**Hand-over note: toy quadcopter with propeller guards and camera**

I visited a toy brand that supplies supermarket and toyshop chains. It wants a toy quadcopter drone with propeller guards, for children who fly in living rooms and calm gardens.

- 100,000 a year, sold under two or three brand looks from the same tools.
- Price: 11 dollars delivered, aircraft only. The chains take about 3 % off every year, so cost must stay in our hands. The 2.4 GHz remote and the USB charger come from others.
- Ready to fly, it must lie in a tray of 350 x 350 x 90 mm.
- Flying mass 110 g.
- Supply 3.7 V. Six minutes of hover with video running, at about 16 W.
- Rotors no faster than 6,100 rpm, for noise and touch.
- Full-throttle lift at least 1.3 times the weight, also when the cell is down to 3.7 V.
- The cell is their existing spare: a 500 mAh, 30C pouch with a BT2.0 plug, nominally 43.3 x 25.5 x 7.5 mm. Other makes reach 44 x 26 x 10 mm. A child changes it without tools.
- The camera is their 720p Wi-Fi module, 1 W, on a board of 21.5 x 13 x 0.8 mm. It must stay 25 mm off the floor after landing.
- Flying level into a flat wall, from any side, must not bring a blade against it.
- It survives drops of 1.5 m onto a wooden floor. Parts that take the knocks are replaced at home with one small screwdriver. The repair desk changes a motor without soldering.
- Toy safety to EN 71-1 and EN IEC 62115.

On our side: we have a toolroom, moulding presses up to 250 t, painting, printing and assembly lines. Regular suppliers cover springs, circuit boards, turned and headed parts, die casting, sheet metal, rubber, die cutting, extrusions and packaging.

# The design

**1. Weight and power come first**

The parts I need add up to an estimated 126 g, not 110 g, so I size on 126 g.
- Hover: 126 / 4 = 31.5 g per rotor, at 5,000 rpm.
- Full throttle: lift goes with speed squared, so 126 x (5,850 / 5,000)² = 172 g, or 187 g at the limit of 6,100 rpm.
- Drop: 0.126 kg x 9.81 x 1.5 m = 1.9 J.

**2. Large slow blades**

For a given weight, hover power goes with one over the blade diameter. Direct-driven 55 mm propellers would need 16 x 124 / 55 = 36 W. The cell holds 1.85 Wh, which lasts 3 minutes. I take 124 mm propellers on a 165 mm square. Neighbouring discs stay 41 mm apart, and the tips pass the canopy by about 20 mm.

**3. A geared brushed motor at each rotor**

Brushless motors would need a three-phase controller each, and the price does not allow that. A brushed coreless motor of 8 x 16.5 mm needs one transistor.

| At each rotor | Needed | Available |
|---|---|---|
| Hover | 3.8 mN m at 5,000 rpm | within full throttle |
| At the speed limit | 5.7 mN m at 6,100 rpm | 1.1 mN m x 5.83 = 6.4, less gear loss |
| Spinning up | short peak | 11 mN m |

- One spur stage, 12 to 70 teeth at module 0.3, gives 5.83 to 1. The tooth force is 5.7 / 10.5 mm = 0.54 N.
- The usual winding idles at 50,000 rpm on 3.7 V. It turns the rotor at 6,100 rpm on a full cell of 4.2 V, but at only about 5,480 rpm on 3.7 V, which lifts 1.2 times the weight. The motors are therefore wound for 54,000 rpm, 8 % faster, and do on 3.7 V what the usual ones do on 3.7 x 1.08 = 4.0 V: 5,480 + 620 x 0.3 / 0.5 = 5,850 rpm.
- The controller reads the cell's voltage and shortens the motors' pulses, so that a fuller cell turns the rotors no faster than one at 3.7 V.
- The faster winding needs 8 % more current for the same torque, 1.75 x 1.08 = 1.9 A at 6,100 rpm. Four motors and 0.4 A for the rest make 8.0 A; the plugs bear 9 A and the cell 15 A. The controller holds the peak to 3.5 A a motor.
- The upper bush carries about 0.8 N on 2 x 2 mm, or 0.2 N/mm², at 0.63 m/s. Oiled bronze is enough, so ball bearings would be wasted money.
- Lift pulls the headed shaft against a PTFE washer under the lower bush.
- One nylon carrier holds bushes and motor, so a single tool sets the 12.35 mm centre distance. Nylon swells in damp air, so the gear's teeth are long, with an addendum of 1.25 modules before the profile shift.
- In flight an arm sees only 0.46 N at about 85 mm, or 39 N mm. Crashes decide its section.

**4. Guards only where a wall can reach**

A flat wall always meets a rotor within 45° of its outward diagonal. Each rim therefore runs about 74° to either side, at 71.7 mm radius and about 6 mm outside the blade tips. A full ring would add 259 x 3.5 x 2 mm of polypropylene, 1.6 g each or 6.5 g in all, before the spokes to carry it. The span comes to 310 mm.

**5. One X-shaped shell, with separate motor cups**

Separate arms would add joints and screws at the places that crash hardest. The body is two ABS halves with walls of about 1 mm, meeting at a seam 52 mm above the floor. The motor hangs below the gear in a vented cup. Moulded into the lower half, four cups would need eight slides in a large tool. As one small cover used four times they need two.

**6. A bay for every make of cell**

The bay is 44.1 x 26.4 mm and 11.2 mm high. A 5 mm foam pad takes up the thickness and presses a nominal cell down with about 4 N. The door swings 90° on two pegs, and a finger releases its sprung latch at about 3.5 N. The plugs are mated outside the bay and tucked into a pocket ahead of the cell.

**7. Board, camera and wires**

- The flight board, 44 x 39 mm, lies over the cell where the arms cross. The motors' peak draws 14.4 A; the cell gives 0.5 Ah x 30 = 15 A.
- The slide switch, with 2 mm travel, turns on controller, lamps and camera. With it off, all motors are held off.
- The camera hangs under the nose in a vented housing with a heat sink. The controller turns it off after two minutes at rest, when no air blows through.
- Motor pairs (26 AWG) and lamp pairs (30 AWG) run in clips in the lower shell. None hangs on the upper shell, so the body opens freely. Every motor has a plug.

**8. Parts that take the knocks**

Propellers, guards and skids are polypropylene, which bends before it breaks. A propeller comes off with one screw, the guard below it with one more, and a skid pulls out of its sockets. All 32 screws are 1.7 x 6 mm, so one driver and one stock item serve.

**9. Brand looks**

Propellers, hub sleeves and badge carry the colour. Another brand means other resin and film in the same tools.

**Making**

At 100,000 a year moulding tools pay back, and most made parts are moulded with draft.
- ABS: shells, pod covers, dome, nose strips, door, cradle, camera case and lid. Dome and strips are painted silver.
- Polypropylene: propellers, guards and skids, parted along their middle surfaces or lines.
- Nylon: carriers, pinions and hub sleeves. Acetal: gears. Polycarbonate: lamp lenses.
- Rotor shafts: headed from 304 wire, knurled, and ground on journal and shoulder.
- Badge and foam pad: cut on steel-rule dies.
- Flight board: four-layer FR4.
- Bought: motors, bushes, washers, lamps, cell, plugs and sockets, switch, aerial, camera module, heat sink and screws.

**Assembly**

1. Press two bushes into each carrier. Push the shaft up with its washer, then press on gear and hub sleeve. Press the pinion on the motor, and the motor into the carrier.
2. Fit lenses, lamps and door in the lower shell. The cradle goes in next and closes the seats of the door's pegs.
3. Screw down the board, then hang the camera and plug it in.
4. Stand the pod covers beside the lower shell in a nest and set the drives on their pegs. Clip in the wires and plug them in.
5. Fit dome, strips and badge to the upper shell. Lower it over the hub sleeves and screw it from below.
6. Snap in the skids, then screw on guards and propellers.
7. Plug in the cell, lay it in and shut the door.

For a motor change, the skids, which cover some of the screws, the propellers and the screws of shells and pod covers come off, the top lifts, the drive comes off its pegs, and the motor is unplugged and pushed out of its carrier.

**Check**

- Tray 350 x 350 x 90 mm: met, 310 x 310 x 81 mm.
- Mass 110 g: missed, 126 g estimated. Guards, camera housing and motor plugs stay, because the brief needs them. Will the brand accept 126 g?
- Hover for 6 minutes at about 16 W: to be tested. 4.4 A x 3.7 V = 16.3 W, and 0.5 Ah / 4.4 A = 6.8 minutes to a fully empty cell, so there is little reserve. Six minutes take 6 / 6.8 = 88 % of the charge; if the cells give less, mass or power must come down.
- 6,100 rpm: to be tested. The controller's cap holds the rotors to about 5,850 rpm; without it, a full cell would drive them past the limit. It has no speed sensor and can only limit the motors' voltage, so a motor more than 4 % fast would still pass 6,100 rpm.
- Lift 1.3 times the weight: to be tested. It is 172 / 126 = 1.37 by calculation, on a full cell and at 3.7 V alike. The need is 5,000 x √1.3 = 5,700 rpm at the rotor, and whether the motors' spread fits into the 7 % between this and 6,100 rpm must be tested.
- Cell makes and change without tools: to be tested. Cells up to 44 x 26 x 10 mm fit, with only 0.1 mm to spare in length, but the thickest squeezes the foam to a quarter of its height, and the door must still shut and open easily.
- Camera 25 mm off the floor: met, 36 mm, and about 30 mm at the loop of its lead. The motor cups are lower, at 29 mm.
- Flat wall: to be tested. The rims' outer edges stand about 10 mm beyond the blade tips, but they bend under a blow. They also lie up to about 12 mm below the blades, and the aircraft leans into its flight: 10 x cos 40° - 12 x sin 40° = 0 mm, so beyond about 40° the blades touch first. Level flight at full throttle allows 43° (cos 43° = 126 / 172), so the controller must limit the lean. Lying lower, the rims do not stop a finger from above. The rotors are open from below and inboard too. The brief limits their speed for touch, but whether a blade at 6,100 rpm leaves a child's finger unhurt must be tested. The pack warns to keep hands, hair and face away.
- Drops of 1.5 m: to be tested. The shell thins to about 0.6 mm in small places at the waist and the guard seats, which must be thickened if they crack.
- Home repair and solder-free motor change: met, with one driver for one screw at a propeller and two for a guard, none for a skid, and a plug on every motor. Spare motors come with plug and pinion fitted.
- EN 71-1 and EN IEC 62115: to be tested. The door has a latch and no screw, which the test house must accept.
- Brand looks: met, as only the resin of propellers and hub sleeves and the badge's film change.
- 11 dollars, and about 3 % less every year: not costed, which must be done before release. Brushed motors, bronze bushes, the shared pod cover and the single screw size serve it.

One more weak spot is the gear mesh. With the carrier swollen, its contact ratio is an estimated 1.26, and about 1.0 with every tolerance against it. At 1.0 the teeth no longer overlap, so the carrier needs a resin that swells less, or closer tolerances, and then a running test in damp air.

The model that follows must not be released before the speed cap has been tested over the motors' spread, the blades have passed the touch test, the cost has been worked out and the brand has answered on the mass.

design.py (build123d, millimetres) builds the pieces and their assembly, and ends with product, the parts list, where each made piece names the folder of its shop programs. Its other words: bodies: what moves as one, the first standing still; joins: how the copies of a body hold; joints: a tree, each at 0 in the pose drawn; after: joints that move first; holds_by: the pair that keeps a setting, or hand, or load; lifted: off the floor for this move; stops: copies that meet at the end of a range; couples: gears, screws, belts and cables; cables: drawn only; order: each copy with the way it comes from, and how far; show: about six seconds of the product at work; comes_out: pulls right out; limbs: a latch, tab or flap that bends as part of its piece; yearly: how many are made in a year; spec: the ratings, loads, sizes and flows of such a product; drives: what moves each axis; balances: it walks, flies, swims or balances. Part 1 of 3:

FILE: design.py
"""Toy camera quadcopter: X shell, four geared coreless motors, guards and loop skids. The nose points to -y."""

import math
from functools import cache

from build123d import *


# Airframe
ROTOR_SQUARE = 165
SEAM = 52  # the shells meet at this height
WALL, STOUT_WALL = 1.0, 1.2
DRAFT, SHUT_OFF = 1.5, 3.5
PLAY = 0.15  # between moulded pieces
REACH = ROTOR_SQUARE / math.sqrt(2)  # from the middle to a rotor
POD_ANGLES = (-45, -135, 135, 45)  # front left, front right, rear right, rear left
ROTOR_SENSE = (-1, 1, -1, 1)  # seen from above, 1 is anticlockwise

# Fuselage: control polygons of the half plan, from nose to tail, at the seam and at FLANK_TOP
FLANK_TOP = 74
FLANK_BULGE = 0.37  # share of the lean that the flank has taken at half its height
SEAM_PLAN = [(0, -66), (8, -66), (16, -65.5), (19.3, -64), (20.3, -58), (22, -45), (24, -28), (25, -8), (22.5, 10), (20, 26), (17.2, 38), (13, 44), (6, 45.5), (0, 45.5)]
TOP_PLAN = [(0, -59), (6, -59), (11, -58.5), (14.5, -57), (16, -52), (17.5, -42), (18.5, -27), (18.5, -8), (17, 9), (15, 23), (12, 32.5), (8.5, 37.5), (4, 38.5), (0, 38.5)]
DECK_LINE = [(-70, 52.5), (-63, 59), (-56, 63), (-46, 66), (-34, 68.7), (-20, 70.5), (-4, 71), (14, 70.5), (32, 68.5), (50, 64)]  # y, z
DECK_DROP = 3.5  # of its crown, DECK_HALF from the middle
DECK_HALF = 28
SHOULDER_R = 1.8
HOOD_STEP_Y = -57.5
HOOD_STEP_DEPTH = 0.4
HOOD_STEP_HALF = (14, 12.2)  # at the step and at the nose
HOOD_FIN = [(9.6, -38.5, 66.9), (9.6, -48.5, 64.7)]  # root and tip of the two fins before the dome
FLOOR = 47  # underside of the fuselage
FLOOR_R = 3
CHIN = 3  # by which the nose draws back at the floor

# Canopy, with the seats of dome and badge
CANOPY_PLAN = [(0, -43.5), (5, -43.5), (10.5, -42), (13.5, -33), (14.2, -18), (14.2, 5), (13.8, 25), (12, 37), (6, 40.5), (0, 40.5)]
CANOPY_BASE = 62
CANOPY_LEAN = 9
CANOPY_R = 4.5
CROWN_Y, CROWN_Z, CROWN_R = -6.5, 80, 107  # the arc of the roof
BROW_R = 12
DOME_Y, DOME_Z, DOME_SLOPE = -27.5, 73.5, 23  # the plane that the dome sits on
DOME_PLAN = [(0, -11.5), (4, -11.5), (8.5, -10.5), (10.2, -3), (9.8, 5), (7, 10.5), (3, 11.5), (0, 11.5)]
DOME_RINGS = [(0, 1), (1.3, 0.95), (2.3, 0.8), (3, 0.5), (3.3, 0.12)]  # height, scale
DOME_PEG_D, DOME_WALL = 2.4, 1.35
BEZEL_W, BEZEL_H = 1.3, 0.7
BADGE_PLAN = [(-7.2, 4.6), (16, 7), (33, 6)]  # y, half width
BADGE_CORNERS = (2.5, 4.5)
BADGE_T, BADGE_GROOVE = 0.2, 0.4  # a fine groove runs round its place
STRIP_ENDS = [(16.3, -48.5, 63.3), (13.3, -61.8, 58.2)]  # of the flat seat
STRIP_W, STRIP_END_H, STRIP_H, STRIP_GATE_ROOM = 2.9, 1, 1.9, 0.8

# Arms: rows of (x, y) on the waist's edge, (x, y) on the other edge, and the height of the ridge
REAR_ARM = [(21.5, -13, 9, 42, 65), (24.4, -4, 15.5, 37, 63), (27, 4, 21, 35.5, 61), (32.5, 12.5, 27, 38.5, 59.5), (41, 23, 34, 44.5, 59), (50.5, 35, 42.5, 52.5, 58.5), (60, 47, 51, 61, 58)]
FRONT_ARM = [(21, -4, 16, -58, 63), (24.3, -13, 20.5, -53, 62), (27, -21, 25, -49.3, 60.5), (33.5, -29, 31.5, -50.3, 59.5), (42, -36.5, 38, -54.3, 59), (51, -44, 45, -59, 58.5), (60, -51.5, 52, -63.8, 58)]
NECK = [(-26, 7.3), (-18, 8.4), (-10.5, 10.6), (-3, 12.7)]  # along the diagonal from the rotor, half width
NECK_TOP = 58
ARM_FLOOR = 49
ARM_ROOF = [(0.02, 0.62), (0.2, 0.82), (0.5, 1.06)]  # control polygon of half a section: shares of width and height
ARM_BELLY = [(0.03, 1), (0.34, 1), (0.5, 1)]

# Pod, about the rotor's axis, with x pointing outward
POD_R = 13.8
POD_TAIL_X, POD_TAIL_R = -13.5, 7.3
POD_TOP = 61.5
POD_CHAMFER = 1.3
COVER_END = -25.5  # where the pod cover butts on the lower shell
COVER_R, COVER_WALL = 2.4, 0.95
EAR_X, EAR_R, EAR_TOP = 14.2, 3.2, 58.5
FOOT_X, FOOT_R, FOOT_BOTTOM = -13, 5.9, 29
FOOT_ROWS = [(32.5, -12.6, 5.8), (37.5, -7.5, 6.2), (43, -2.8, 6.7), (49.7, 1.7, 7.4)]  # z, centre and radius of the fairing
VENT_W, VENT_TOP = 1.1, 47.3
VENTS = [(-9.7, 37), (-6.5, 40), (-3.3, 43.5)]  # x, lower end

# Battery box
BELLY = 37.5
BOX_HALF, BOX_FRONT, BOX_REAR = 17, -29.5, 41
BOX_CORNERS = (3, 10)  # front, rear

# Propeller
HUB_TOP, HUB_RING, HUB_BOTTOM, HUB_D = 81, 78.5, 74.6, 7.6
PROP_R = 62
BLADE_LEAD = (4.1, 5.8)  # y of the leading edge at hub and tip
BLADE_NECK, BLADE_CORNER, BLADE_TIP = (4.3, -4.1), (13, -13.2), -4.6  # the trailing edge
BLADE_TIP_R = 2.5
BLADE_Z, BLADE_SWEEP = 79.2, 20  # mean surface at the leading edge, and its half width
# Control polygon along the blade: x, slope and camber behind the leading edge, thickness
BLADE_ROWS = [(0, 0, 0, 1.6), (5, 0.02, 0.005, 1.7), (8, 0.16, 0.035, 1.3), (12, 0.13, 0.022, 1.1), (36, 0.12, 0.021, 0.9), (76, 0.09, 0.013, 0.85)]
PROP_ANGLES = (63, 123, 12, 86)
PIP_D, PIP_H, BLADE_PIP, ARM_PIP = 1.6, 0.3, (16, 1), (-11, 0)  # pips under the clockwise blades and under their arms

# Guard: level as moulded, and leaning outward on its hub plate
GUARD_R = 71.7
GUARD_LEAN = 7.5
GUARD_SEAT, GUARD_TOP = 63.6, 66
GUARD_HUB_R, GUARD_HEEL_R, GUARD_BORE = 8.8, 5, 7
SPOKE_ROOT, GUARD_SIDE = (4.2, 7), 75  # where a side spoke starts, and its angle
SPOKE_W, RIM_W, GUARD_T = 2.8, 3.5, 2
SPOKE_ROOT_T, SPOKE_TAPER = 2.5, (14, 40)  # the spokes thin down to GUARD_T between these radii
GUARD_CORNER_R, GUARD_WINDOW_R, GUARD_EDGE_R = 6, 5.5, 0.8
SPOKE_LINE = [(0, 0), (14, 0), (28, 0), (40, 0), (50, 0.3), (59, 3.5), (65, 8), (70, 10.3), (76, 11.7)]  # control polygon of the dish: radius, rise

# Skid: the corners of half its middle line from the socket down, about SKID_Y, with their radii
SKID_Y = -5.5
SKID_D = 4
SKID_LINE = [(26, 30.5, 56.2, 0), (26, 30.5, 39, 16), (49.5, 47.5, 16.5, 15), (51.3, 46.5, SKID_D / 2, 7)]
SKID_LEAN = 28  # of the plane that it is moulded in, from upright
SKID_SLIT, SKID_BARB, SKID_BARB_R = (7.4, 1.3), 0.4, 1.4  # the split ends that snap into the sockets

# Screws: one size throughout, thread-forming 1.7 x 6
SCREW_D, SCREW_L, HEAD_D, HEAD_H = 1.7, 6, 3.2, 1.4
PILOT_D, CLEAR_D, SINK_D = 1.35, 1.9, 3.5
BOSS_D, COLLAR_D, SPIGOT = 3.6, 5.6, 0.8  # an upper boss enters the collar of the lower one
SCREW_SEAT = 50.2
ARM_SCREWS = [(33.5, -40.5), (33, 29), (61.3, -61.5), (61.5, 61.2)]  # on the +x side
NOSE_SCREW, NOSE_PILOT_TOP = (8, -54), 60
RIM_RIBS = [(-1, 56, 64.3), (1, 38.8, 43.7)]  # nose and tail: way, start, and end inside the upper shell
RIM_RIB_X, RIM_RIB_H = 3, 1.4
SOCKET_BOTTOM, SOCKET_LEDGE, SOCKET_BRIDGE = 47, 54, 2.8  # of the skids' sockets
PRESS, FIRM_PRESS, GRIP_BAND, GLUE_GAP = 0.04, 0.1, 2.9, 0.1

# Wire clips in the arms, each two posts that pinch a pair: x, y and the wires' angle on the +x side, front (-1) and rear (1)
MOTOR_WIRE_D, LAMP_WIRE_D, CELL_WIRE_D = 0.8, 0.6, 1.1  # 26, 30 and 22 AWG
MOTOR_CLIPS = {-1: [(31, -31.8, -35), (58.3, -56, -37)], 1: [(32, 20.5, 35), (58.2, 53, 47)]}
LAMP_CLIPS = {-1: (25.5, -42.8, -25), 1: (33.5, 35.3, 25)}
CLIP_D, CLIP_TOP, CLIP_PINCH = 1.2, 54, 0.15
MOTOR_WIRE_Z, LAMP_WIRE_Z = 51.9, 52.6

# Rotor drive: one spur stage, 70 to 12
MODULE, GEAR_TEETH, PINION_TEETH, SHIFT, BACKLASH = 0.3, 70, 12, 0.3, 0.06
MESH_ROOM = 0.05  # on the centre distance, so that the teeth run free at 0.1 either way
GEAR_ADDENDUM, PINION_DEDENDUM = 1.25, 1.5  # in modules: long teeth, which stay in mesh when the nylon carrier has swollen
MOTOR_X = -MODULE * (GEAR_TEETH + PINION_TEETH) / 2 - MESH_ROOM
MOTOR_D, MOTOR_L, MOTOR_SHAFT_D, MOTOR_SHAFT_L, MOTOR_NOSE_D = 8, 16.5, 1, 5, 3  # coreless motor 816
MOTOR_FACE = 54.7
PINION_W, PINION_CHAMFER = 3.2, 0.4
PINION_Z = MOTOR_FACE + MOTOR_SHAFT_L - PINION_W  # a flat ram presses it on until it meets the shaft's end
GEAR_SEAT, GEAR_Z, GEAR_W, GEAR_HUB_TOP, GEAR_HUB_D = 55.7, 56.8, 2.1, 61.5, 4.4
GEAR_RIM_R, GEAR_WINDOWS, GEAR_SPOKE_W = 8.9, 6, 1.6
BUSH_D, BUSH_BORE, BUSH_L, BUSH_LOW = 4, 2, 2, 45  # sintered bush 2 x 4 x 2
WASHER_D, WASHER_BORE, WASHER_T = 5, 2.2, 0.3  # PTFE washer M2
END_FLOAT = 0.2
SHAFT_D, SHAFT_TOP, SHAFT_HEAD_D, SHAFT_HEAD_H = 1.96, 69.8, 3.6, 0.8
KNURL_D, TIP_D = 1.6, 1.5  # the seats of gear and hub sleeve
SHAFT_NECK = BUSH_LOW - END_FLOAT - WASHER_T
SLEEVE_D, KEY_D, KEY_FLATS, KEY_H = 5.8, 4.2, 3.2, 1.2
SLEEVE_BOTTOM, SLEEVE_FLOOR = GEAR_HUB_TOP, SHAFT_TOP + 0.4  # it stops on the gear's hub
HUB_SEAT = 76.9  # of the propeller's screw
TUBE_D, CLASP_BOTTOM = 6, 50.4  # the carrier's tube for the bushes and its clasp for the motor
CLASP_RIBS, CLASP_RIB_W, CLASP_GRIP = 3, 1.4, 2.2
CLASP_PRESS = 0.2  # as moulded; damp air and the motor's heat take half of it
FLANGE_Z, FLANGE_T, FLANGE_W, FLANGE_R = 51.4, 1.2, 4.4, 12.4
FLANGE_ANGLE, FLANGE_PEG_R, FLANGE_PEG_D, FLANGE_WEB_R = 65, 9.5, 1.8, 8.3
PEDESTAL_X = -15.2  # inner edge of the rib that keeps the motor in its seat
POD_SCREW_X = -21.7
POD_SLOT_R, POD_SLOT_W = 10.5, 1.3
POD_SLOTS = [(20, 32), (78, 30), (130, 20)]  # start and length in degrees, on each side
POD_HOLES = [(MOTOR_X, 0, 4), (-17.2, 0, 1.8), (-6.4, 4.4, 1.9), (-6.4, -4.4, 1.9)]
GUARD_SCREW_X, GUARD_PEG, GUARD_PEG_D = 6.3, (3, 5.7), 2.2
GUARD_BOSS_BOTTOM = 59.7

# Lamps under the arms
LAMPS = [(47.5, -51.2, -37.5), (47, 44.3, 48.5)]  # x, y and angle on the +x side
LENS_L, LENS_W, LENS_DEPTH, LENS_RING_H = 12, 5.6, 2.6, 3.2
LED_D, LED_FLANGE_D, LED_H, LED_PITCH = 3, 3.8, 5.2, 2.54  # T-1 lamp

# Cell, cradle and door
CELL_L, CELL_W, CELL_T = 43.3, 25.5, 7.5  # pouch 752540
BAY_L, BAY_W, BAY_REAR = 44.1, 26.4, 32.2  # takes cells up to 44 x 26 x 10
BAY_FLOOR, BAY_ROOF = BELLY + WALL, 49.7
BAY_Y = BAY_REAR - BAY_L / 2
CELL_LIFT = 10  # takes it clear of the belly
CELL_FRONT = BAY_Y - CELL_L / 2
BAY_STOP_X, BAY_STOP_BOTTOM = (8.6, 11.6), 40.5  # the four stops at the cell's ends
CRADLE_HALF, CRADLE_FRONT, CRADLE_REAR = 15.7, -27, 33.6
CRADLE_LEGS, CRADLE_LEG_W = [(-4, 43.3), (26, 40.6)], 5  # y and lower end; the rear ones stop the door
CRADLE_SLOT_PITCH, CRADLE_SLOT = (16, 24.5), (9, 16.5)
POCKET_Y, POCKET = -19.7, (26.8, 11)  # before the cell, for the plugs and the slack of their leads
PAD_L, PAD_W, PAD_T, PAD_R = 16, 6, 5, 1.5
HINGE_Y, HINGE_Z, HINGE_D, PEG_TIP = -20.7, 43.5, 2.6, 15.9
DOOR_HALF, DOOR_REAR, DOOR_R, DOOR_OPEN, DOOR_GAP = 14.2, 37.6, 6.8, 90, 0.25
DOOR_MOUTH = HINGE_Y - (HINGE_Z - BELLY) * math.tan(math.radians(DOOR_OPEN / 2))  # the open door hangs against this edge, 6 under its pegs
DOOR_FRONT = DOOR_MOUTH + 1.3
DOOR_RIB = [(-23, 45.3), (-18.4, 45.3), (-12, 43.5), (22, 40.5), (30, 40.5)]  # y, z of the top of its two side ribs
LATCH_W, LATCH_T, LATCH_Y, LATCH_TOP, LATCH_BARB, LATCH_GIVE = 14, 1.3, 33.25, 49.3, 0.8, 7.5
POWER_SIZE, POWER_PLUG_L, POWER_BOOT = (6.2, 3.4, 6), 4.5, 3  # BT2.0 socket and plug, and their boots on a lead
POWER_PINS, POWER_PIN_D = (1, -1), 1  # minus, on the key's chamfered side, and plus
POWER_AT = (-20.9, 42)  # y, z of the mated pair, tucked on edge into the pocket

# Flight board
BOARD_HALF, BOARD_FRONT, BOARD_REAR, BOARD_Z, BOARD_T = 22, -25, 14, 53.5, 0.8
BOARD_HOLES = [(19, -21.5), (-19, -21.5), (-19, 10.5), (19, 10.5)]
BOARD_R, BOARD_HOLE_D, POST_TOP = 3, 2, 52.3
POWER_HOLE_D, AERIAL_HOLE_D, SWITCH_PIN_D, SWITCH_LEG_D = 1.1, 0.6, 0.9, 1.3
MOTOR_SOCKETS = [(11.8, -21, 180), (-11.8, -21, 180), (-11.8, 10.5, 0), (11.8, 10.5, 0)]
LAMP_SOCKETS = [(5, -21.5, 180), (-5, -21.5, 180), (-5, 10.5, 0), (5, 10.5, 0)]
CAMERA_SOCKET = (18.9, -13.5, 90)  # under the board, over a hole in the belly
LEAD_HOLES, LEAD_HOLE_D = [(1.3, -19.2), (-1.3, -19.2)], 1.4  # for the battery lead
AERIAL_PAD = (19, -3)
AERIAL_D, AERIAL_RISE, AERIAL_RUN = 0.5, 8.5, 23  # a quarter wave at 2.4 GHz
PICO = dict(pitch=1.25, end=1.5, back=2.05, front=1.15, high=4.2, pin=0.32, hole=0.5)  # Molex PicoBlade
PLUG_PROUD = 1.8
SWITCH_X, SWITCH_Y, SWITCH_TRAVEL = -18.75, -7.2, 2
SWITCH_SIZE, SWITCH_LEVER = (8.6, 4.5, 4.4), (2, 6, 1.5)
SWITCH_PINS, SWITCH_LEGS = (-2, 0, 2), (-4.1, 4.1)

# Camera under the nose
CAMERA_HALF, CAMERA_FRONT, CAMERA_REAR, CAMERA_BOTTOM, CAMERA_R = 12.5, -47, -30.3, 36, 3.5
CAMERA_LID_T, CAMERA_EAR_T = 1.2, 1.2
CAMERA_LID_WINDOW = (8.5, 9.5)  # between its pads
CAMERA_SCREW = (15.4, -34.5)
EYE_Z, EYE_D, EYE_BLOCK = 40.5, 5.2, 6.4
CAMERA_NOTCH_Y, CAMERA_NOTCH_W, CAMERA_NOTCH_Z = -41, 3.4, 39
CAMERA_VENT_W, CAMERA_VENT_PITCH = 1.6, 2.8
SINK_Y, SINK_SIZE, SINK_FIN, CHIP_H = -35.8, (17, 6.3, 4.8), 0.75, 0.9  # heat sink on the camera's two chips
VIDEO_BOARD, VIDEO_Z = (21.5, 13, 0.8), 44.3
PLUG_HOLE = (4, 6.3)  # in the belly, for the camera's plug


def pod_place(angle):
    return Rot(0, 0, angle) * Pos(REACH, 0, 0)


PODS = [pod_place(angle) for angle in POD_ANGLES]


def tan(degrees):
    return math.tan(math.radians(degrees))


def curve(poles, degree=3):
    """A smooth curve from the first to the last corner of its control polygon."""
    spans = len(poles) - degree
    return Edge.make_bspline(poles, [0] * degree + list(range(spans + 1)) + [spans] * degree, degree)


def inset(half, by):
    """A half plan, moved inward all round."""
    ring = [(-half[1][0], half[1][1]), *half, (-half[-2][0], half[-2][1])]
    moved = []
    for a, b, c in zip(ring, ring[1:], ring[2:]):
        before, after = (Vector(b) - Vector(a)).normalized(), (Vector(c) - Vector(b)).normalized()
        way = (before + after).normalized()
        step = by / math.sqrt(way.dot(after))
        moved.append((b[0] - way.Y * step, b[1] + way.X * step))
    return moved


def ring(half, z, rise=0):
    """The closed outline of a half plan at height z, on a plane that rises toward +y."""
    return Wire([curve([(x, y, z + rise * y) for x, y in half]), curve([(-x, y, z + rise * y) for x, y in half[::-1]])])


def post(x, y, z0, z1, d, draft=DRAFT):
    """A round boss or core pin that tapers from z0 to z1, where it is d across."""
    high = abs(z1 - z0)
    base = Plane((x, y, z0), x_dir=(0.6, 0.8, 0), z_dir=(0, 0, z1 - z0))
    return Solid.make_cone(d / 2 + high * tan(draft), d / 2, high, base) if draft else Solid.make_cylinder(d / 2, high, base)


def slab(z0, z1, size=400):
    return Solid.make_box(size, size, z1 - z0, Plane((-size / 2, -size / 2, z0)))


def panel(half, front, rear, z, front_r, rear_r):
    """A rectangle across the y axis, with rounded corners."""
    with BuildSketch(Plane.XY.offset(z)) as plan:
        with Locations((0, (front + rear) / 2)):
            Rectangle(2 * half, rear - front)
        fillet(plan.vertices().group_by(Axis.Y)[0], front_r)
        fillet(plan.vertices().group_by(Axis.Y)[-1], rear_r)
    return plan.sketch


def block(x0, x1, y0, y1, z0, z1, draft=1.0):
    """A rib or core that tapers from z0 to z1, where it has these sizes."""
    more = abs(z1 - z0) * tan(draft)
    (x0, x1), (y0, y1) = sorted((x0, x1)), sorted((y0, y1))
    if not draft:
        return Solid.make_box(x1 - x0, y1 - y0, abs(z1 - z0), Plane((x0, y0, min(z0, z1))))
    way = 1 if z1 > z0 else -1
    root = Plane(((x0 + x1) / 2, (y0 + y1) / 2, z0), x_dir=(1, 0, 0), z_dir=(0, 0, way))
    return Solid.extrude_taper(Face.make_rect(x1 - x0 + 2 * more, y1 - y0 + 2 * more, root), (0, 0, z1 - z0), draft)


def both_sides(points):
    return [(side * x, *rest) for x, *rest in points for side in (1, -1)]


def egg(x0, r0, x1, r1, z):
    """The outline round two circles on the x axis."""
    along = (r0 - r1) / (x1 - x0)
    across = math.sqrt(1 - along**2)
    (a, b), (c, d) = ([(x + r * along, side * r * across, z) for side in (1, -1)] for x, r in ((x0, r0), (x1, r1)))
    return Wire([Edge.make_three_point_arc(a, (x0 - r0, 0, z), b), Edge.make_line(b, d), Edge.make_three_point_arc(d, (x1 + r1, 0, z), c), Edge.make_line(c, a)])


@cache
def under_deck(sink=0.0, nose=0.0):
    """All that lies under the crowned deck, lowered by sink, and toward the nose smoothly by more: by nose at the hood's step."""
    sections = []
    for k, (y, z) in enumerate(DECK_LINE):
        (y0, z0), (y1, z1) = DECK_LINE[max(k - 1, 0)], DECK_LINE[min(k + 1, len(DECK_LINE) - 1)]
        z -= (sink + nose * max(y / HOOD_STEP_Y, 0) ** 3) * math.hypot(1, (z1 - z0) / (y1 - y0))
        left, right = (-DECK_HALF, y, z - DECK_DROP), (DECK_HALF, y, z - DECK_DROP)
        sections.append(Wire([Edge.make_three_point_arc(left, (0, y, z), right), *Wire.make_polygon([right, (DECK_HALF, y, BELLY), (-DECK_HALF, y, BELLY), left], close=False).edges()]))
    return Solid.make_loft(sections)


def fuselage(wall):
    """Above the seam: the outside, or with wall the room in it."""
    between = [(a[0] + FLANK_BULGE * (b[0] - a[0]), a[1] + FLANK_BULGE * (b[1] - a[1])) for a, b in zip(SEAM_PLAN, TOP_PLAN)]
    low = SEAM - 0.4
    with BuildPart() as body:
        add(Solid.make_loft([ring(inset(plan, wall * 1.05), z) for plan, z in ((SEAM_PLAN, low), (between, (low + FLANK_TOP) / 2), (TOP_PLAN, FLANK_TOP))]))
        add(under_deck(wall, HOOD_STEP_DEPTH * bool(wall)), mode=Mode.INTERSECT)
        fillet([e for e in body.edges() if min(v.Z for v in e.vertices()) > SEAM], SHOULDER_R - wall)
    return body.part


def canopy(wall):
    drop = wall + BADGE_T * bool(wall)
    roof = lambda y: (y, CROWN_Z - CROWN_R + math.sqrt((CROWN_R - drop) ** 2 - (y - CROWN_Y) ** 2))
    slope = lambda y: (y, DOME_Z + BEZEL_H / 2 + (y - DOME_Y) * tan(DOME_SLOPE) - drop * 1.25)
    brow = min((y / 10 for y in range(-200, -80)), key=lambda y: abs(roof(y)[1] - slope(y)[1]))
    with BuildPart() as body:
        add(Solid.make_loft([ring(inset(CANOPY_PLAN, wall + (z - CANOPY_BASE) * tan(CANOPY_LEAN)), z) for z in (CANOPY_BASE - 4 - wall, CROWN_Z + 1)]))
        with BuildSketch(Plane.YZ) as side:
            with BuildLine():
                ThreePointArc(roof(brow), roof(15), roof(48))
                Polyline(roof(48), (48, SEAM), (-48, SEAM), slope(-48), roof(brow))
            make_face()
            fillet(side.vertices().sort_by(Axis.Y)[-1], BROW_R - wall)
        extrude(amount=DECK_HALF, both=True, mode=Mode.INTERSECT)
        fillet([e for e in body.edges() if min(v.Z for v in e.vertices()) > CANOPY_BASE - 2], CANOPY_R - wall)
    return body.part


def dome_ring(grow, lift, scale=1):
    half = [(x * scale, y * scale + DOME_Y) for x, y in inset(DOME_PLAN, -grow)]
    return ring(half, DOME_Z + lift - DOME_Y * tan(DOME_SLOPE), tan(DOME_SLOPE))


def arm(rows, side, wall):
    """The arm on the +x side, above (1) or below (-1) the seam: the outside, or with wall the room in it."""
    pod = pod_place(math.copysign(45, rows[-1][1]))
    hand = math.copysign(1, rows[-1][1])
    edges = [(Vector(*r[:2]), Vector(*r[2:4]), r[4]) for r in rows] + [((pod * Pos(x, -hand * w)).position, (pod * Pos(x, hand * w)).position, NECK_TOP) for x, w in NECK]
    sections = []
    for k, (a, b, top) in enumerate(edges):
        before, after = edges[max(k - 1, 0)], edges[min(k + 1, len(edges) - 1)]
        across = (b - a).normalized()
        a, b = (p + across * (way * wall / max((after[i] - before[i]).normalized().cross(across).length, 0.5)) for i, (p, way) in enumerate(((a, 1), (b, -1))))
        high = (top - SEAM - wall * 1.03) if side > 0 else (ARM_FLOOR + wall - SEAM)
        half = [(0, -side * (0.6 + wall / 4) / high), *(ARM_ROOF if side > 0 else ARM_BELLY)]
        poles = [a + (b - a) * s + Vector(0, 0, SEAM + h * high) for s, h in half + [(1 - s, h) for s, h in half[-2::-1]]]
        sections.append(Wire([curve(poles, 2), Edge.make_line(poles[-1], poles[0])]))
    return Solid.make_loft(sections)


def arms(side, wall):
    pair = [arm(rows, side, wall) for rows in (FRONT_ARM, REAR_ARM)]
    return pair + [one.mirror(Plane.YZ) for one in pair]


def pod_top(wall):
    """The gear case at an arm's tip, with the seat of the guard."""
    with BuildPart() as body:
        extrude(Face(egg(POD_TAIL_X, POD_TAIL_R - wall, 0, POD_R - wall, SEAM - 1.2)), POD_TOP - wall - SEAM + 1.2, dir=(0, 0, 1), taper=2)
        chamfer(body.edges().group_by(Axis.Z)[-1], POD_CHAMFER - 0.55 * wall)
        add(Solid.make_loft([guard_plan(grow - wall, z - wall).wire() for grow, z in ((-0.1, POD_TOP - 0.3), (-0.25, GUARD_SEAT))]))
    return body.part


@cache
def upper_skin(wall=0.0):
    """Fuselage, canopy, arms and gear cases as one solid: the outside, or with wall the room in it."""
    with BuildPart() as body:
        add(fuselage(wall))
        add(canopy(wall))
        for one in arms(1, wall):
            add(one)
        with Locations(*PODS):
            add(pod_top(wall))
        split(bisect_by=Plane.XY.offset(SEAM))
    return body.part


def inside_covers(gap):
    """What lies inboard of the four pod covers; its sides lean, so that they draw."""
    with BuildPart() as body:
        with BuildSketch(Plane.XY.offset(SEAM + 1)):
            Rectangle(*[2 * (REACH + COVER_END - gap)] * 2, rotation=45)
        extrude(amount=BELLY - SEAM - 3, taper=3)
    return body.part


@cache
def lower_skin(wall=0.0):
    """Belly, battery box and the arms' undersides as one solid: the outside, or with wall the room in it."""
    with BuildPart() as belly:
        plan = lambda z: [(x, y + CHIN * (SEAM - z) / (SEAM - FLOOR) * (y < HOOD_STEP_Y) + wall / 5 * (y < HOOD_STEP_Y)) for x, y in inset(SEAM_PLAN, wall + (SEAM - z) * tan(8))]
        add(Solid.make_loft([ring(plan(z), z) for z in (FLOOR + wall, SEAM + 0.3)]))
        fillet(belly.edges().group_by(Axis.Z)[0], FLOOR_R - wall)
    with BuildPart() as box:
        extrude(panel(BOX_HALF - wall, BOX_FRONT + wall, BOX_REAR - wall, BELLY + wall, *(r - wall for r in BOX_CORNERS)), SEAM - 1.7 - BELLY - wall, taper=-DRAFT)
        if not wall:
            fillet(box.edges().group_by(Axis.Z)[0], WALL)
    with BuildPart() as body:
        add(belly.part)
        add(box.part)
        for one in arms(-1, wall):
            add(one)
        split(bisect_by=Plane.XY.offset(SEAM), keep=Keep.BOTTOM)
        add(inside_covers(0.05), mode=Mode.INTERSECT)
    return body.part


@cache
def cover_skin(wall=0.0):
    """The cup under a gear case, with the foot that hides the motor: the outside, or with wall the room in it."""
    (x0, w0), (x1, w1), (x2, w2) = NECK[0], NECK[1], NECK[2]
    r, x3 = POD_R - wall, -5.5
    join = math.sqrt(r * r - x3 * x3)
    with BuildPart() as cup:
        with BuildSketch(Plane.XY.offset(SEAM)):
            with BuildLine():
                flank = ThreePointArc((x0 - 4, w0 - 0.2 - wall), (x1, w1 - wall), (x3, join))
                ThreePointArc((x3, join), (r, 0), (x3, -join))
                mirror(flank, Plane.XZ)
                Line(flank @ 0, (x0 - 4, wall + 0.2 - w0))
            make_face()
            fillet([v for v in vertices() if abs(v.X - x3) < 0.01], 10 - wall)
        extrude(amount=ARM_FLOOR + wall - SEAM, taper=3)
        fillet([e for e in cup.edges().group_by(Axis.Z)[0] if e.center().X > x0 - 3], COVER_R - wall)
    fairing = [egg(FOOT_X, FOOT_R - wall + (z - FOOT_BOTTOM) * tan(1), max(x - 0.55 * wall, FOOT_ROWS[0][1]), r - wall + 0.15, z + 0.7 * wall * (z > ARM_FLOOR)) for z, x, r in FOOT_ROWS]
    z, x, r = FOOT_ROWS[0]
    with BuildPart() as foot:
        add(Solid.make_loft([egg(FOOT_X, FOOT_R - wall, x, r - wall + 0.08, FOOT_BOTTOM + WALL * bool(wall)), fairing[0]]))
        fillet(foot.edges().group_by(Axis.Z)[0], 1.3 - wall)
        add(Solid.make_loft(fairing))
    with BuildPart() as body:
        add(cup.part)
        add(foot.part)
        split(bisect_by=Plane((COVER_END, 0, SEAM), z_dir=(1, 0, tan(3))))
    return body.part


def under_blade(share):
    """What lies under one blade's twisted mean surface, raised by a share of the blade's thickness."""
    net, front, back = [], BLADE_SWEEP, -BLADE_SWEEP
    for x, slope, camber, thick in BLADE_ROWS:
        height = lambda y: BLADE_Z + share * thick - slope * (BLADE_LEAD[0] - y) - camber * (BLADE_LEAD[0] - y) ** 2
        net.append([(x, back, height(back)), (x, 0, 2 * height(0) - (height(front) + height(back)) / 2), (x, front, height(front))])
    return Solid.extrude(Face.make_bezier_surface(net), (0, 0, -SEAM))


@cache
def blades():
    """Both blades of the propeller that turns anticlockwise."""
    with BuildPart() as blade:
        with BuildSketch(Plane.XY.offset(SEAM)) as plan:
            Polygon((1, BLADE_NECK[1]), BLADE_NECK, BLADE_CORNER, (PROP_R, BLADE_TIP), (PROP_R, BLADE_LEAD[1]), (1, BLADE_LEAD[0]), align=None)
            fillet(plan.vertices().group_by(Axis.X)[-1], BLADE_TIP_R)
        extrude(amount=HUB_TOP - SEAM + 2)
        add(under_blade(0.5), mode=Mode.INTERSECT)
        add(under_blade(-0.5), mode=Mode.SUBTRACT)
    with BuildPart() as pair:
        with PolarLocations(0, 2):
            add(blade.part)
        with Locations((0, 0, BLADE_Z)):
            Box(2, 2 * BLADE_LEAD[0], BLADE_ROWS[0][3])
    return pair.part


# The middle spoke leaves the hub plate just above the seat, with its whole section
GUARD_PLACE = Pos(0, 0, GUARD_SEAT + 0.1 + SPOKE_ROOT_T / 2 + GUARD_HUB_R * tan(GUARD_LEAN)) * Rot(0, GUARD_LEAN, 0)


def polar(r, angle, z):
    return Vector(r * math.cos(math.radians(angle)), r * math.sin(math.radians(angle)), z)


def dish(below, above):
    """The dished surface that rim and spokes lie in, thickened; below None reaches far down."""
    stout = lambda r: (SPOKE_ROOT_T / GUARD_T - 1) * min(max((SPOKE_TAPER[1] - r) / (SPOKE_TAPER[1] - SPOKE_TAPER[0]), 0), 1)
    with BuildPart() as band:
        with BuildSketch(Plane.XZ):
            with BuildLine():
                top = [(r, z + above * (1 + stout(r) + 0.15 * (0 < z < SPOKE_LINE[-1][1]))) for r, z in SPOKE_LINE]
                add(curve(top))
                if below is None:
                    Polyline(top[-1], (130, top[-1][1]), (130, -50), (0, -50), top[0])
                else:
                    low = [(r, 2 * z - high) for (r, z), (_, high) in zip(SPOKE_LINE, top)]
                    add(curve(low))
                    Line(top[-1], low[-1])
                    Line(top[0], low[0])
            make_face()
        revolve(axis=Axis.Z)
    return band.part


@cache
def guard_hoop():
    """Rim and three spokes, lying level about the middle of the hub plate."""
    root, way = Vector(SPOKE_ROOT), polar(1, GUARD_SIDE, 0)
    beside = Vector(-way.Y, way.X) * (SPOKE_W / 2)
    hit = lambda start, r: start + way * (math.sqrt(start.dot(way) ** 2 - start.dot(start) + r * r) - start.dot(way))
    inner = GUARD_R - RIM_W
    with BuildPart() as hoop:
        with BuildSketch(Plane.XY.offset(-5)):
            with BuildSketch(mode=Mode.PRIVATE) as fan:
                with BuildLine():
                    start, end = root + beside - way * 2, hit(root + beside, GUARD_R)
                    Polyline((end.X, -end.Y), (start.X, -start.Y), (start.X, start.Y), (end.X, end.Y))
                    ThreePointArc((end.X, end.Y), (GUARD_R, 0), (end.X, -end.Y))
                make_face()
                fillet(fan.vertices().group_by(Axis.X)[-1], GUARD_CORNER_R)
            with BuildSketch(mode=Mode.PRIVATE) as window:
                with BuildLine():
                    start, end = root - beside - way * 2, hit(root - beside, inner)
                    tip = (math.sqrt(inner**2 - SPOKE_W**2 / 4), SPOKE_W / 2)
                    Polyline((end.X, end.Y), start - way * ((start.Y - tip[1]) / way.Y), tip)
                    RadiusArc(tip, (end.X, end.Y), -inner)
                make_face()
                fillet(window.vertices().group_by(Axis.X)[1:][0] + window.vertices().group_by(Axis.X)[-1], GUARD_WINDOW_R)
            add(fan.sketch)
            add(window.sketch, mode=Mode.SUBTRACT)
            add(window.sketch.mirror(Plane.XZ), mode=Mode.SUBTRACT)
        extrude(amount=25)
        add(dish(GUARD_T / 2, GUARD_T / 2), mode=Mode.INTERSECT)
        with Locations((0, 0, 0)):
            Cylinder(GUARD_HUB_R - 1.3, 10, mode=Mode.SUBTRACT)
        fillet([e for e in hoop.edges() if e.length > 1.6 * GUARD_T and Vector(e.center().X, e.center().Y).length > GUARD_HUB_R], GUARD_EDGE_R)
    return hoop.part


def guard_plan(grow=0.0, z=0.0):
    """The outline of the guard's hub plate, and of its seat."""
    with BuildSketch(Plane.XY.offset(z)) as plan:
        with BuildLine():
            a = polar(GUARD_HUB_R + grow, 88, 0)
            b = polar(GUARD_HEEL_R + grow, 132, 0)
            ThreePointArc((a.X, -a.Y), (GUARD_HUB_R + grow, 0), (a.X, a.Y))
            Line((a.X, a.Y), (b.X, b.Y))
            ThreePointArc((b.X, b.Y), (-GUARD_HEEL_R - grow, 0), (b.X, -b.Y))
            Line((b.X, -b.Y), (a.X, -a.Y))
        make_face()
        fillet(plan.vertices().group_by(Axis.X)[-1], 2.5 + grow)
    return plan.sketch


SKID_PLACE = Pos(SKID_LINE[-1][0], SKID_Y, SKID_LINE[-1][2]) * Rot(0, 90 - SKID_LEAN, 0)


def skid_corners():
    """The corners of the skid's middle line, lying as it is moulded, with their radii."""
    half = [((SKID_PLACE.inverse() * Pos(x, SKID_Y + y, z)).position, r) for x, y, z, r in SKID_LINE]
    return half + [(Vector(p.X, -p.Y, p.Z), r) for p, r in half[::-1]]


def bent(corners):
    """A path of straights and arcs through corners (point, radius)."""
    edges, last = [], corners[0][0]
    for (a, _), (b, r), (c, _) in zip(corners, corners[1:], corners[2:]):
        back, on = (a - b).normalized(), (c - b).normalized()
        half = math.radians(back.get_angle(on)) / 2
        start, end = b + back * (r / math.tan(half)), b + on * (r / math.tan(half))
        edges += [Edge.make_line(last, start), Edge.make_three_point_arc(start, b + (back + on).normalized() * (r / math.sin(half) - r), end)]
        last = end
    return Wire([*edges, Edge.make_line(last, corners[-1][0])])


def in_pods(shapes):
    return [pod * shape for pod in PODS for shape in shapes]


SKID_SOCKETS = both_sides([(SKID_LINE[0][0], SKID_Y + way * SKID_LINE[0][1]) for way in (-1, 1)])
SHELL_SCREWS = both_sides([*ARM_SCREWS, NOSE_SCREW])
LAMP_PLACES = [Pos(side * x, y, ARM_FLOOR + WALL) * Rot(0, 0, angle if side > 0 else 180 - angle) for (x, y, angle), side in zip((LAMPS[0], LAMPS[0], LAMPS[1], LAMPS[1]), (1, -1, -1, 1))]
FLANGE_PEGS = [polar(FLANGE_PEG_R, side * FLANGE_ANGLE, 0) for side in (1, -1)]
PLUG_HOLE_AT = (CAMERA_SOCKET[0] + (PICO["back"] - PICO["front"]) / 2, CAMERA_SOCKET[1])
SWITCH_Z = BOARD_Z - SWITCH_SIZE[2] / 2
POWER_PAIR_L = POWER_SIZE[2] + POWER_PLUG_L
POWER_PLACE = Plane((POWER_PAIR_L / 2, *POWER_AT), x_dir=(0, 0, 1), z_dir=(-1, 0, 0)).location
STRIP_L = (Vector(STRIP_ENDS[0]) - Vector(STRIP_ENDS[1])).length


def strip_plane(side):
    rear, front = (Vector(side * x, y, z) for x, y, z in STRIP_ENDS)
    along = (rear - front).normalized()
    return Plane((rear + front) / 2, x_dir=along, z_dir=along.cross(Vector(0, 0, 1).cross(along)))


def strip_pocket(side, grow, sink):
    """The seat of a nose strip, drawn straight up."""
    with BuildSketch() as plan:
        SlotOverall(STRIP_L + 2 * grow, STRIP_W + 2 * grow)
    with BuildSketch() as wider:
        SlotOverall(STRIP_L + 2 * grow + 0.4, STRIP_W + 2 * grow + 0.4)
    seat = strip_plane(side)
    return Solid.make_loft([Pos(0, 0, lift - sink) * (seat * one.sketch.wire()) for one, lift in ((plan, 0), (wider, 4))])


def badge_plan(grow=0.0):
    (y0, w0), (y1, w1), (y2, w2) = BADGE_PLAN
    with BuildSketch() as plan:
        with BuildLine():
            flank = ThreePointArc((w0 + grow, y0 - grow), (w1 + grow, y1), (w2 + grow, y2 + grow))
            mirror(flank, Plane.YZ)
            Line((w0 + grow, y0 - grow), (-w0 - grow, y0 - grow))
            Line((w2 + grow, y2 + grow), (-w2 - grow, y2 + grow))
        make_face()
        fillet(plan.vertices().group_by(Axis.Y)[0], BADGE_CORNERS[0] + grow)
        fillet(plan.vertices().group_by(Axis.Y)[-1], BADGE_CORNERS[1] + grow)
    return plan.sketch


def under_crown(sink):
    return Solid.make_cylinder(CROWN_R - sink, 2 * DECK_HALF, Plane((-DECK_HALF, CROWN_Y, CROWN_Z - CROWN_R), x_dir=(0, 1, 0), z_dir=(1, 0, 0)))


def switch_notch(z0, z1):
    half = (SWITCH_LEVER[0] + SWITCH_TRAVEL) / 2 + 0.4
    return block(-DECK_HALF, SWITCH_X - 3, SWITCH_Y - half, SWITCH_Y + half, z0, z1, 3)


def half_shell(outside, room, bosses, pins, windows, proud):
    """A moulded half shell: the room is cut round the bosses, which stand proud of the seam inside the slab; then the holes."""
    with BuildPart() as shell:
        add(outside)
        add(room.cut(*bosses), mode=Mode.SUBTRACT)
        add([tip for boss in bosses for tip in (boss & proud or Part()).solids()])
        add([*pins, *windows], mode=Mode.SUBTRACT)
    return shell.part


@cache
def upper_features():
    """Of the upper shell: its outside, its room, the bosses in it, their holes, and the windows."""
    with BuildPart() as ear:
        add(post(EAR_X, 0, SEAM, EAR_TOP, 2 * EAR_R - 2 * (EAR_TOP - SEAM) * tan(DRAFT)))
        fillet(ear.edges().group_by(Axis.Z)[-1], 1.8)
    pegs = [post(GUARD_PEG[0], side * GUARD_PEG[1], GUARD_SEAT - 0.5, GUARD_TOP - 0.5, GUARD_PEG_D - 0.1) for side in (1, -1)]
    root, tip = map(Vector, HOOD_FIN)
    fin = Solid.make_cone(1.4, 0.3, (tip - root).length, Plane(root, x_dir=(1, 0, 0), z_dir=tip - root))
    with BuildPart() as step:
        with BuildSketch(Plane.XY.offset(SEAM + 3)):
            Polygon(*[(side * half, y) for side, half, y in zip((1, -1, -1, 1), (HOOD_STEP_HALF[0], *HOOD_STEP_HALF, HOOD_STEP_HALF[1]), (HOOD_STEP_Y, HOOD_STEP_Y, -67, -67))], align=None)
        extrude(amount=10, taper=-DRAFT)
        add(under_deck(HOOD_STEP_DEPTH), mode=Mode.SUBTRACT)
    with BuildPart() as label:
        extrude(Pos(0, 0, CANOPY_BASE) * (badge_plan(0.1 + BADGE_GROOVE) - badge_plan(0.1)), CROWN_Z - CANOPY_BASE + 1)
        add(under_crown(BADGE_T), mode=Mode.SUBTRACT)
    with BuildPart() as outside:
        add(upper_skin())
        add([*in_pods([ear.part, *pegs]), fin, fin.mirror(Plane.YZ)])
        add(Solid.make_loft([dome_ring(BEZEL_W + 1.8, -6.2), dome_ring(BEZEL_W, BEZEL_H)]))
        add([Solid.make_loft([dome_ring(0.1, 0), dome_ring(0.3, 6)]), label.part, step.part], mode=Mode.SUBTRACT)
        add([strip_pocket(side, 0.2, 0) for side in (1, -1)], mode=Mode.SUBTRACT)

    low, flange_top = SEAM - SPIGOT, FLANGE_Z + FLANGE_T
    bosses = [post(x, y, DOME_Z - 8, low, BOSS_D, 1) for x, y in SHELL_SCREWS]
    bosses += [strip_pocket(side, 1.2, WALL * 1.1) for side in (1, -1)]
    bosses += [post(0, DOME_Y, DOME_Z + 2, DOME_Z - 3, DOME_PEG_D + GLUE_GAP + 2 * WALL)]
    bosses += in_pods([post(EAR_X, 0, POD_TOP, low, BOSS_D, 1), post(POD_SCREW_X, 0, NECK_TOP, flange_top, BOSS_D, 1), post(GUARD_SCREW_X, 0, GUARD_SEAT, GUARD_BOSS_BOTTOM, BOSS_D)])
    bosses += in_pods([Rot(0, 0, side * FLANGE_ANGLE) * block(11.4, POD_R, -WALL / 2, WALL / 2, POD_TOP, flange_top, 0.6) for side in (1, -1)])
    tip_room = SCREW_SEAT + SCREW_L + 0.6
    pins = [post(x, y, low, tip_room, PILOT_D, 0) for x, y in both_sides(ARM_SCREWS)]
    pins += [post(x, y, low, NOSE_PILOT_TOP, PILOT_D - 0.15, 0.6) for x, y in both_sides([NOSE_SCREW])]
    pins += in_pods([post(EAR_X, 0, low, tip_room, PILOT_D, 0), post(POD_SCREW_X, 0, flange_top, tip_room, PILOT_D, 0)])
    pins += [switch_notch(SEAM, SWITCH_Z + 1.2) & block(-DECK_HALF, 0, -DECK_HALF, 0, SEAM, DOME_Z, 0)]

    with BuildPart() as slots:
        with BuildSketch(Plane.XY.offset(POD_TOP - WALL)):
            for start, length in POD_SLOTS:
                for first in (start, -start - length):
                    SlotArc(Edge.make_circle(POD_SLOT_R, start_angle=first, end_angle=first + length), POD_SLOT_W)
            for x, y, d in POD_HOLES:
                with Locations((x, y)):
                    Circle(d / 2)
        extrude(amount=WALL)
    windows = in_pods([*slots.part.solids(), post(0, 0, GUARD_SEAT - WALL, GUARD_SEAT, GUARD_BORE, 0), post(GUARD_SCREW_X, 0, GUARD_BOSS_BOTTOM, GUARD_SEAT, PILOT_D - 0.06, 0.5)])
    windows += [post(0, DOME_Y, DOME_Z + 2, DOME_Z - 3.5, DOME_PEG_D + GLUE_GAP / 2, 0.5)]
    return outside.part, upper_skin(WALL), bosses, pins, windows


def make_upper_shell():
    return half_shell(*upper_features(), slab(SEAM - 5, SEAM))


def socket_bore(x, y, d, mouth, grip, ledge, end):
    """A bore that narrows from its mouth up to a straight band, and on to a ledge, above which its core pin shuts off."""
    r, band_top = d / 2, min(grip + GRIP_BAND, end)
    neck = r - (ledge - band_top) * tan(DRAFT)
    with BuildPart() as bore:
        with BuildSketch(Plane.XZ):
            tail = [(neck, ledge), (neck - (end - ledge) * tan(SHUT_OFF), end)] * (end > ledge)
            Polygon((0, mouth), (r + 0.2 + (grip - mouth - 0.4) * tan(1), mouth), (r + (grip - mouth - 0.4) * tan(1), mouth + 0.4), (r, grip), (r, band_top), *tail, (0, end), align=None)
        revolve(axis=Axis.Z)
    return Pos(x, y) * bore.part


def screw_way(x, y, top):
    """Counterbore and hole of a screw that goes in from below."""
    return [post(x, y, FLOOR - 0.5, SCREW_SEAT, SINK_D, 1), post(x, y, SCREW_SEAT, top, CLEAR_D, 0)]


def skid_socket(x, y):
    """The barbs of a skid catch on its two ledges, and the bridge between them takes the landing."""
    top = SKID_LINE[0][2] + STOUT_WALL
    ledges = [block(x - SKID_D, x + SKID_D, y + side * SOCKET_BRIDGE / 2, y + side * SKID_D, top + 1, SOCKET_LEDGE, SHUT_OFF) for side in (1, -1)]
    return post(x, y, FLOOR, top, SKID_D + 2 * WALL, 0.8).cut(*ledges)

def peg_seat(side):
    """A fork on the box's wall takes a peg of the door, and a finger of the cradle closes it from above."""
    r, top = HINGE_D / 2 + 0.1, HINGE_Z + HINGE_D / 2
    with BuildPart() as seat:
        add(block(side * (DOOR_HALF + DOOR_GAP + 0.12), side * BOX_HALF, HINGE_Y - r - 1.6, HINGE_Y + r + 1.6, BELLY + WALL / 2, top, 0.6))
        with BuildSketch(Plane.YZ):
            with Locations((HINGE_Y, HINGE_Z + 0.05)):
                Circle(r)
                Polygon((-r, 0), (r, 0), (r, r - 0.6), (r + 0.6, r + 0.6), (-r - 0.6, r + 0.6), (-r, r - 0.6), align=None)
        extrude(amount=2 * BOX_HALF, both=True, mode=Mode.SUBTRACT)
    return seat.part


def wire_clips():
    """The posts that keep the wires down in the arms, clear of the seam and the screws."""
    clips = [(*clip, MOTOR_WIRE_D) for end in MOTOR_CLIPS.values() for clip in end] + [(*clip, LAMP_WIRE_D) for clip in LAMP_CLIPS.values()]
    feet = [(Pos(x, y) * Rot(0, 0, angle) * Pos(0, side * (d + (CLIP_D - CLIP_PINCH) / 2 + 0.05))).position for x, y, angle, d in clips for side in (1, -1)]
    return [post(x, y, ARM_FLOOR, CLIP_TOP, CLIP_D, 1) for x, y in both_sides([(foot.X, foot.Y) for foot in feet])]


@cache
def lower_features():
    """Of the lower shell: its outside, its room, the bosses in it, their holes, and the windows."""
    leg_top = SKID_LINE[0][2]
    with BuildPart() as outside:
        add(lower_skin())
        add([post(x, y, ARM_FLOOR + 0.5, SOCKET_BOTTOM, SKID_D + 2.3 * WALL, 4) for x, y in SKID_SOCKETS])
        add([place * post(*ARM_PIP, -WALL / 2, -WALL - PIP_H, PIP_D, 10) for place in LAMP_PLACES[0::2]])
    bosses = [post(x, y, FLOOR, SEAM, COLLAR_D + 2 * PLAY) for x, y in SHELL_SCREWS]
    bosses += [skid_socket(x, y) for x, y in SKID_SOCKETS] + [peg_seat(1), peg_seat(-1)] + wire_clips()
    bosses += [post(x, y, FLOOR, POST_TOP, BOSS_D, 1) for x, y in BOARD_HOLES]
    bosses += [post(x, y, FLOOR, POST_TOP, BOSS_D, 1) for x, y in both_sides([CAMERA_SCREW])]
    for way, start, end in RIM_RIBS:
        for x in (RIM_RIB_X, -RIM_RIB_X):
            bosses += [block(x - 0.45, x + 0.45, way * (end - 3), way * end, FLOOR, SEAM + RIM_RIB_H), block(x - 0.5, x + 0.5, way * (end - 1), way * (end + 2), FLOOR, SEAM)]
    pins = [post(x, y, SEAM, SEAM - SPIGOT, BOSS_D + 3 * PLAY, 3) for x, y in SHELL_SCREWS]
    pins += [post(x, y, POST_TOP, FLOOR + 0.9, PILOT_D, 0) for x, y in BOARD_HOLES]
    pins += [switch_notch(SEAM, SWITCH_Z - 1.1)]
    windows = [hole for x, y in SHELL_SCREWS for hole in screw_way(x, y, SEAM - SPIGOT)]
    windows += [socket_bore(x, y, SKID_D + PLAY, SOCKET_BOTTOM, ARM_FLOOR, SOCKET_LEDGE, leg_top) for x, y in SKID_SOCKETS]
    windows += [post(x, y, FLOOR, POST_TOP - WALL, PILOT_D, 0) for x, y in both_sides([CAMERA_SCREW])]
    with BuildPart() as openings:
        extrude(panel(DOOR_HALF + DOOR_GAP, DOOR_MOUTH, DOOR_REAR + DOOR_GAP, BELLY, 0.2, DOOR_R + DOOR_GAP), WALL)
        with BuildSketch(*[Plane(place).offset(0.2) for place in LAMP_PLACES]):
            SlotOverall(LENS_L + 2 * PLAY, LENS_W + 2 * PLAY)
        extrude(amount=-WALL - 0.4)
        with BuildSketch(Plane.XY.offset(FLOOR - 0.2)):
            with Locations(PLUG_HOLE_AT):
                RectangleRounded(*PLUG_HOLE, 0.5)
        extrude(amount=WALL + 0.8)
    return outside.part, lower_skin(WALL), bosses, pins, windows + openings.part.solids()


def make_lower_shell():
    return half_shell(*lower_features(), slab(SEAM, NECK_TOP))


def vents(side):
    return [block(x - VENT_W / 2, x + VENT_W / 2, side * 3, side * 9, low, VENT_TOP, 0) for x, low in VENTS]


@cache
def cover_features():
    """Of the pod cover: its outside, its room, the bosses in it, their holes, and the screws' ways."""
    ear = post(EAR_X, 0, SEAM, ARM_FLOOR + 0.3, 2 * EAR_R - 0.15)
    with BuildPart() as outside:
        add(cover_skin())
        add(ear)
    bosses = [ear, post(POD_SCREW_X, 0, ARM_FLOOR, FLANGE_Z, COLLAR_D - 0.2), block(FOOT_X - FOOT_R, PEDESTAL_X, -WALL / 2, WALL / 2, FOOT_BOTTOM, MOTOR_FACE - MOTOR_L - 0.25, 0.6)]
    for peg in FLANGE_PEGS:
        bosses += [post(peg.X, peg.Y, ARM_FLOOR, FLANGE_Z, FLANGE_PEG_D + 1.2), post(peg.X, peg.Y, FLANGE_Z, FLANGE_Z + FLANGE_T, FLANGE_PEG_D - 0.2, 4)]
        bosses += [Solid.make_cone(FLANGE_PEG_D / 2 - 0.1, 0.4, 1, Plane((peg.X, peg.Y, FLANGE_Z + FLANGE_T), x_dir=(0.6, 0.8, 0)))]  # lead-in
    pins = [post(EAR_X, 0, SEAM, SEAM - SPIGOT, BOSS_D + PLAY, 3)]
    return outside.part, cover_skin(COVER_WALL), bosses, pins, screw_way(EAR_X, 0, SEAM - SPIGOT) + screw_way(POD_SCREW_X, 0, FLANGE_Z)


def make_pod_cover():
    with BuildPart() as cover:
        add(half_shell(*cover_features(), slab(SEAM, SEAM + 5)))
        add(vents(1) + vents(-1), mode=Mode.SUBTRACT)
    return cover.part


def dome_room():
    return Solid.make_loft([dome_ring(-DOME_WALL, max(lift - DOME_WALL, 0) - 0.3 * (lift == 0) + 0.5 * (0 < lift < 2), scale) for lift, scale in DOME_RINGS])


def dome_outside():
    return Solid.make_loft([dome_ring(0, lift, scale) for lift, scale in DOME_RINGS])


def dome_peg():
    with BuildPart() as peg:
        add(post(0, DOME_Y, DOME_Z - 3, DOME_Z + 2.7, DOME_PEG_D, 0))
        chamfer(peg.edges().group_by(Axis.Z)[0], 0.3)
    return peg.part


def make_dome():
    with BuildPart() as dome:
        add(dome_outside())
        add(dome_room(), mode=Mode.SUBTRACT)
        add(dome_peg())
    return dome.part


def make_badge():
    with BuildPart() as badge:
        extrude(Pos(0, 0, CANOPY_BASE) * badge_plan(), CROWN_Z - CANOPY_BASE + 1)
        add(under_crown(-BADGE_T), mode=Mode.INTERSECT)
        add(under_crown(0), mode=Mode.SUBTRACT)
    return badge.part


def make_nose_strip():
    with BuildPart() as strip:
        with BuildSketch():
            SlotOverall(STRIP_L - STRIP_GATE_ROOM, STRIP_W)
        extrude(amount=STRIP_H + 0.2, taper=10)
        with BuildSketch(Plane.XZ):
            with BuildLine():
                crown = ThreePointArc((-STRIP_L / 2 - 0.5, STRIP_END_H - 0.1), (0, STRIP_H), (STRIP_L / 2 + 0.5, STRIP_END_H - 0.1))
                Polyline(crown @ 1, (STRIP_L / 2 + 0.5, -1), (-STRIP_L / 2 - 0.5, -1), crown @ 0)
            make_face()
        extrude(amount=STRIP_W, both=True, mode=Mode.INTERSECT)
        fillet(strip.faces().sort_by(Axis.Z)[-1].edges(), 0.5)
    return strip.part


def motor_seat():
    """The bore for the motor's can. Three crush ribs grip it once the pinion has found its mesh."""
    band, gap = MOTOR_FACE - CLASP_GRIP, MOTOR_D / 2 + 2 * PLAY
    with BuildPart() as ribs:
        with BuildSketch(Plane.XZ):
            Polygon((gap, band - 1.2), (gap + 1, band - 1.2), (gap + 1, MOTOR_FACE), ((MOTOR_D - CLASP_PRESS) / 2, MOTOR_FACE), ((MOTOR_D - CLASP_PRESS) / 2, band), align=None)
        revolve(axis=Axis.Z, revolution_arc=math.degrees(2 * CLASP_RIB_W / MOTOR_D))
    with BuildPart() as seat:
        add([post(0, 0, CLASP_BOTTOM, MOTOR_FACE, MOTOR_D + 2 * PLAY, 1), post(0, 0, CLASP_BOTTOM, CLASP_BOTTOM + 0.4, MOTOR_D + 2 * PLAY, 30)])
        with PolarLocations(0, CLASP_RIBS, -math.degrees(CLASP_RIB_W / MOTOR_D)):
            add(ribs.part, mode=Mode.SUBTRACT)
    return Pos(MOTOR_X, 0) * seat.part


def make_motor_carrier():
    """Holds motor and rotor shaft at their centre distance. It is conditioned in damp air before fitting, and then takes the motor with about 30 N."""
    top, bottom, middle = GEAR_SEAT - END_FLOAT, BUSH_LOW + END_FLOAT, FLANGE_Z + FLANGE_T
    with BuildPart() as carrier:
        with BuildSketch(Plane.XY.offset(FLANGE_Z)):
            with Locations((POD_SCREW_X + 2, 0)):
                SlotOverall(FLANGE_W + 4, FLANGE_W)
            for side in (1, -1):
                with Locations(Rot(0, 0, side * FLANGE_ANGLE) * Pos(FLANGE_R / 2, 0)):
                    RectangleRounded(FLANGE_R, FLANGE_W - 0.6, 1)
            with Locations(*FLANGE_PEGS):
                Circle(FLANGE_PEG_D / 2 + 0.03, mode=Mode.SUBTRACT)
            with Locations((POD_SCREW_X, 0)):
                Circle(CLEAR_D / 2, mode=Mode.SUBTRACT)
        extrude(amount=FLANGE_T)
        for x, d, z0, z1 in ((0, TUBE_D, bottom, top), (MOTOR_X, MOTOR_D + 2 * STOUT_WALL, CLASP_BOTTOM, MOTOR_FACE + STOUT_WALL)):
            add([post(x, 0, middle, z, d + 0.3 - 2 * abs(z - middle) * tan(1), 1) for z in (z0, z1)])
        add([block(MOTOR_X + 3, -2, -half, half, middle, z) for z, half in ((CLASP_BOTTOM + 0.2, 0.55), (top - 0.5, 0.55 + (2 * middle - CLASP_BOTTOM - top + 0.3) * tan(1)))])
        add([Rot(0, 0, side * FLANGE_ANGLE) * block(2, FLANGE_WEB_R, -0.55, 0.55, middle, top - 0.2) for side in (1, -1)])
        add([motor_seat(), post(MOTOR_X, 0, MOTOR_FACE, MOTOR_FACE + STOUT_WALL, 5, 0), *(post(0, 0, z, middle, BUSH_BORE + 0.8, 1) for z in (bottom, top))], mode=Mode.SUBTRACT)
        for mouth, floor in ((bottom, BUSH_LOW + BUSH_L), (top, GEAR_SEAT - BUSH_L)):
            add([post(0, 0, mouth, floor, BUSH_D - FIRM_PRESS, 0), post(0, 0, mouth, mouth + math.copysign(0.3, floor - mouth), BUSH_D - FIRM_PRESS, 25)], mode=Mode.SUBTRACT)
    return carrier.part
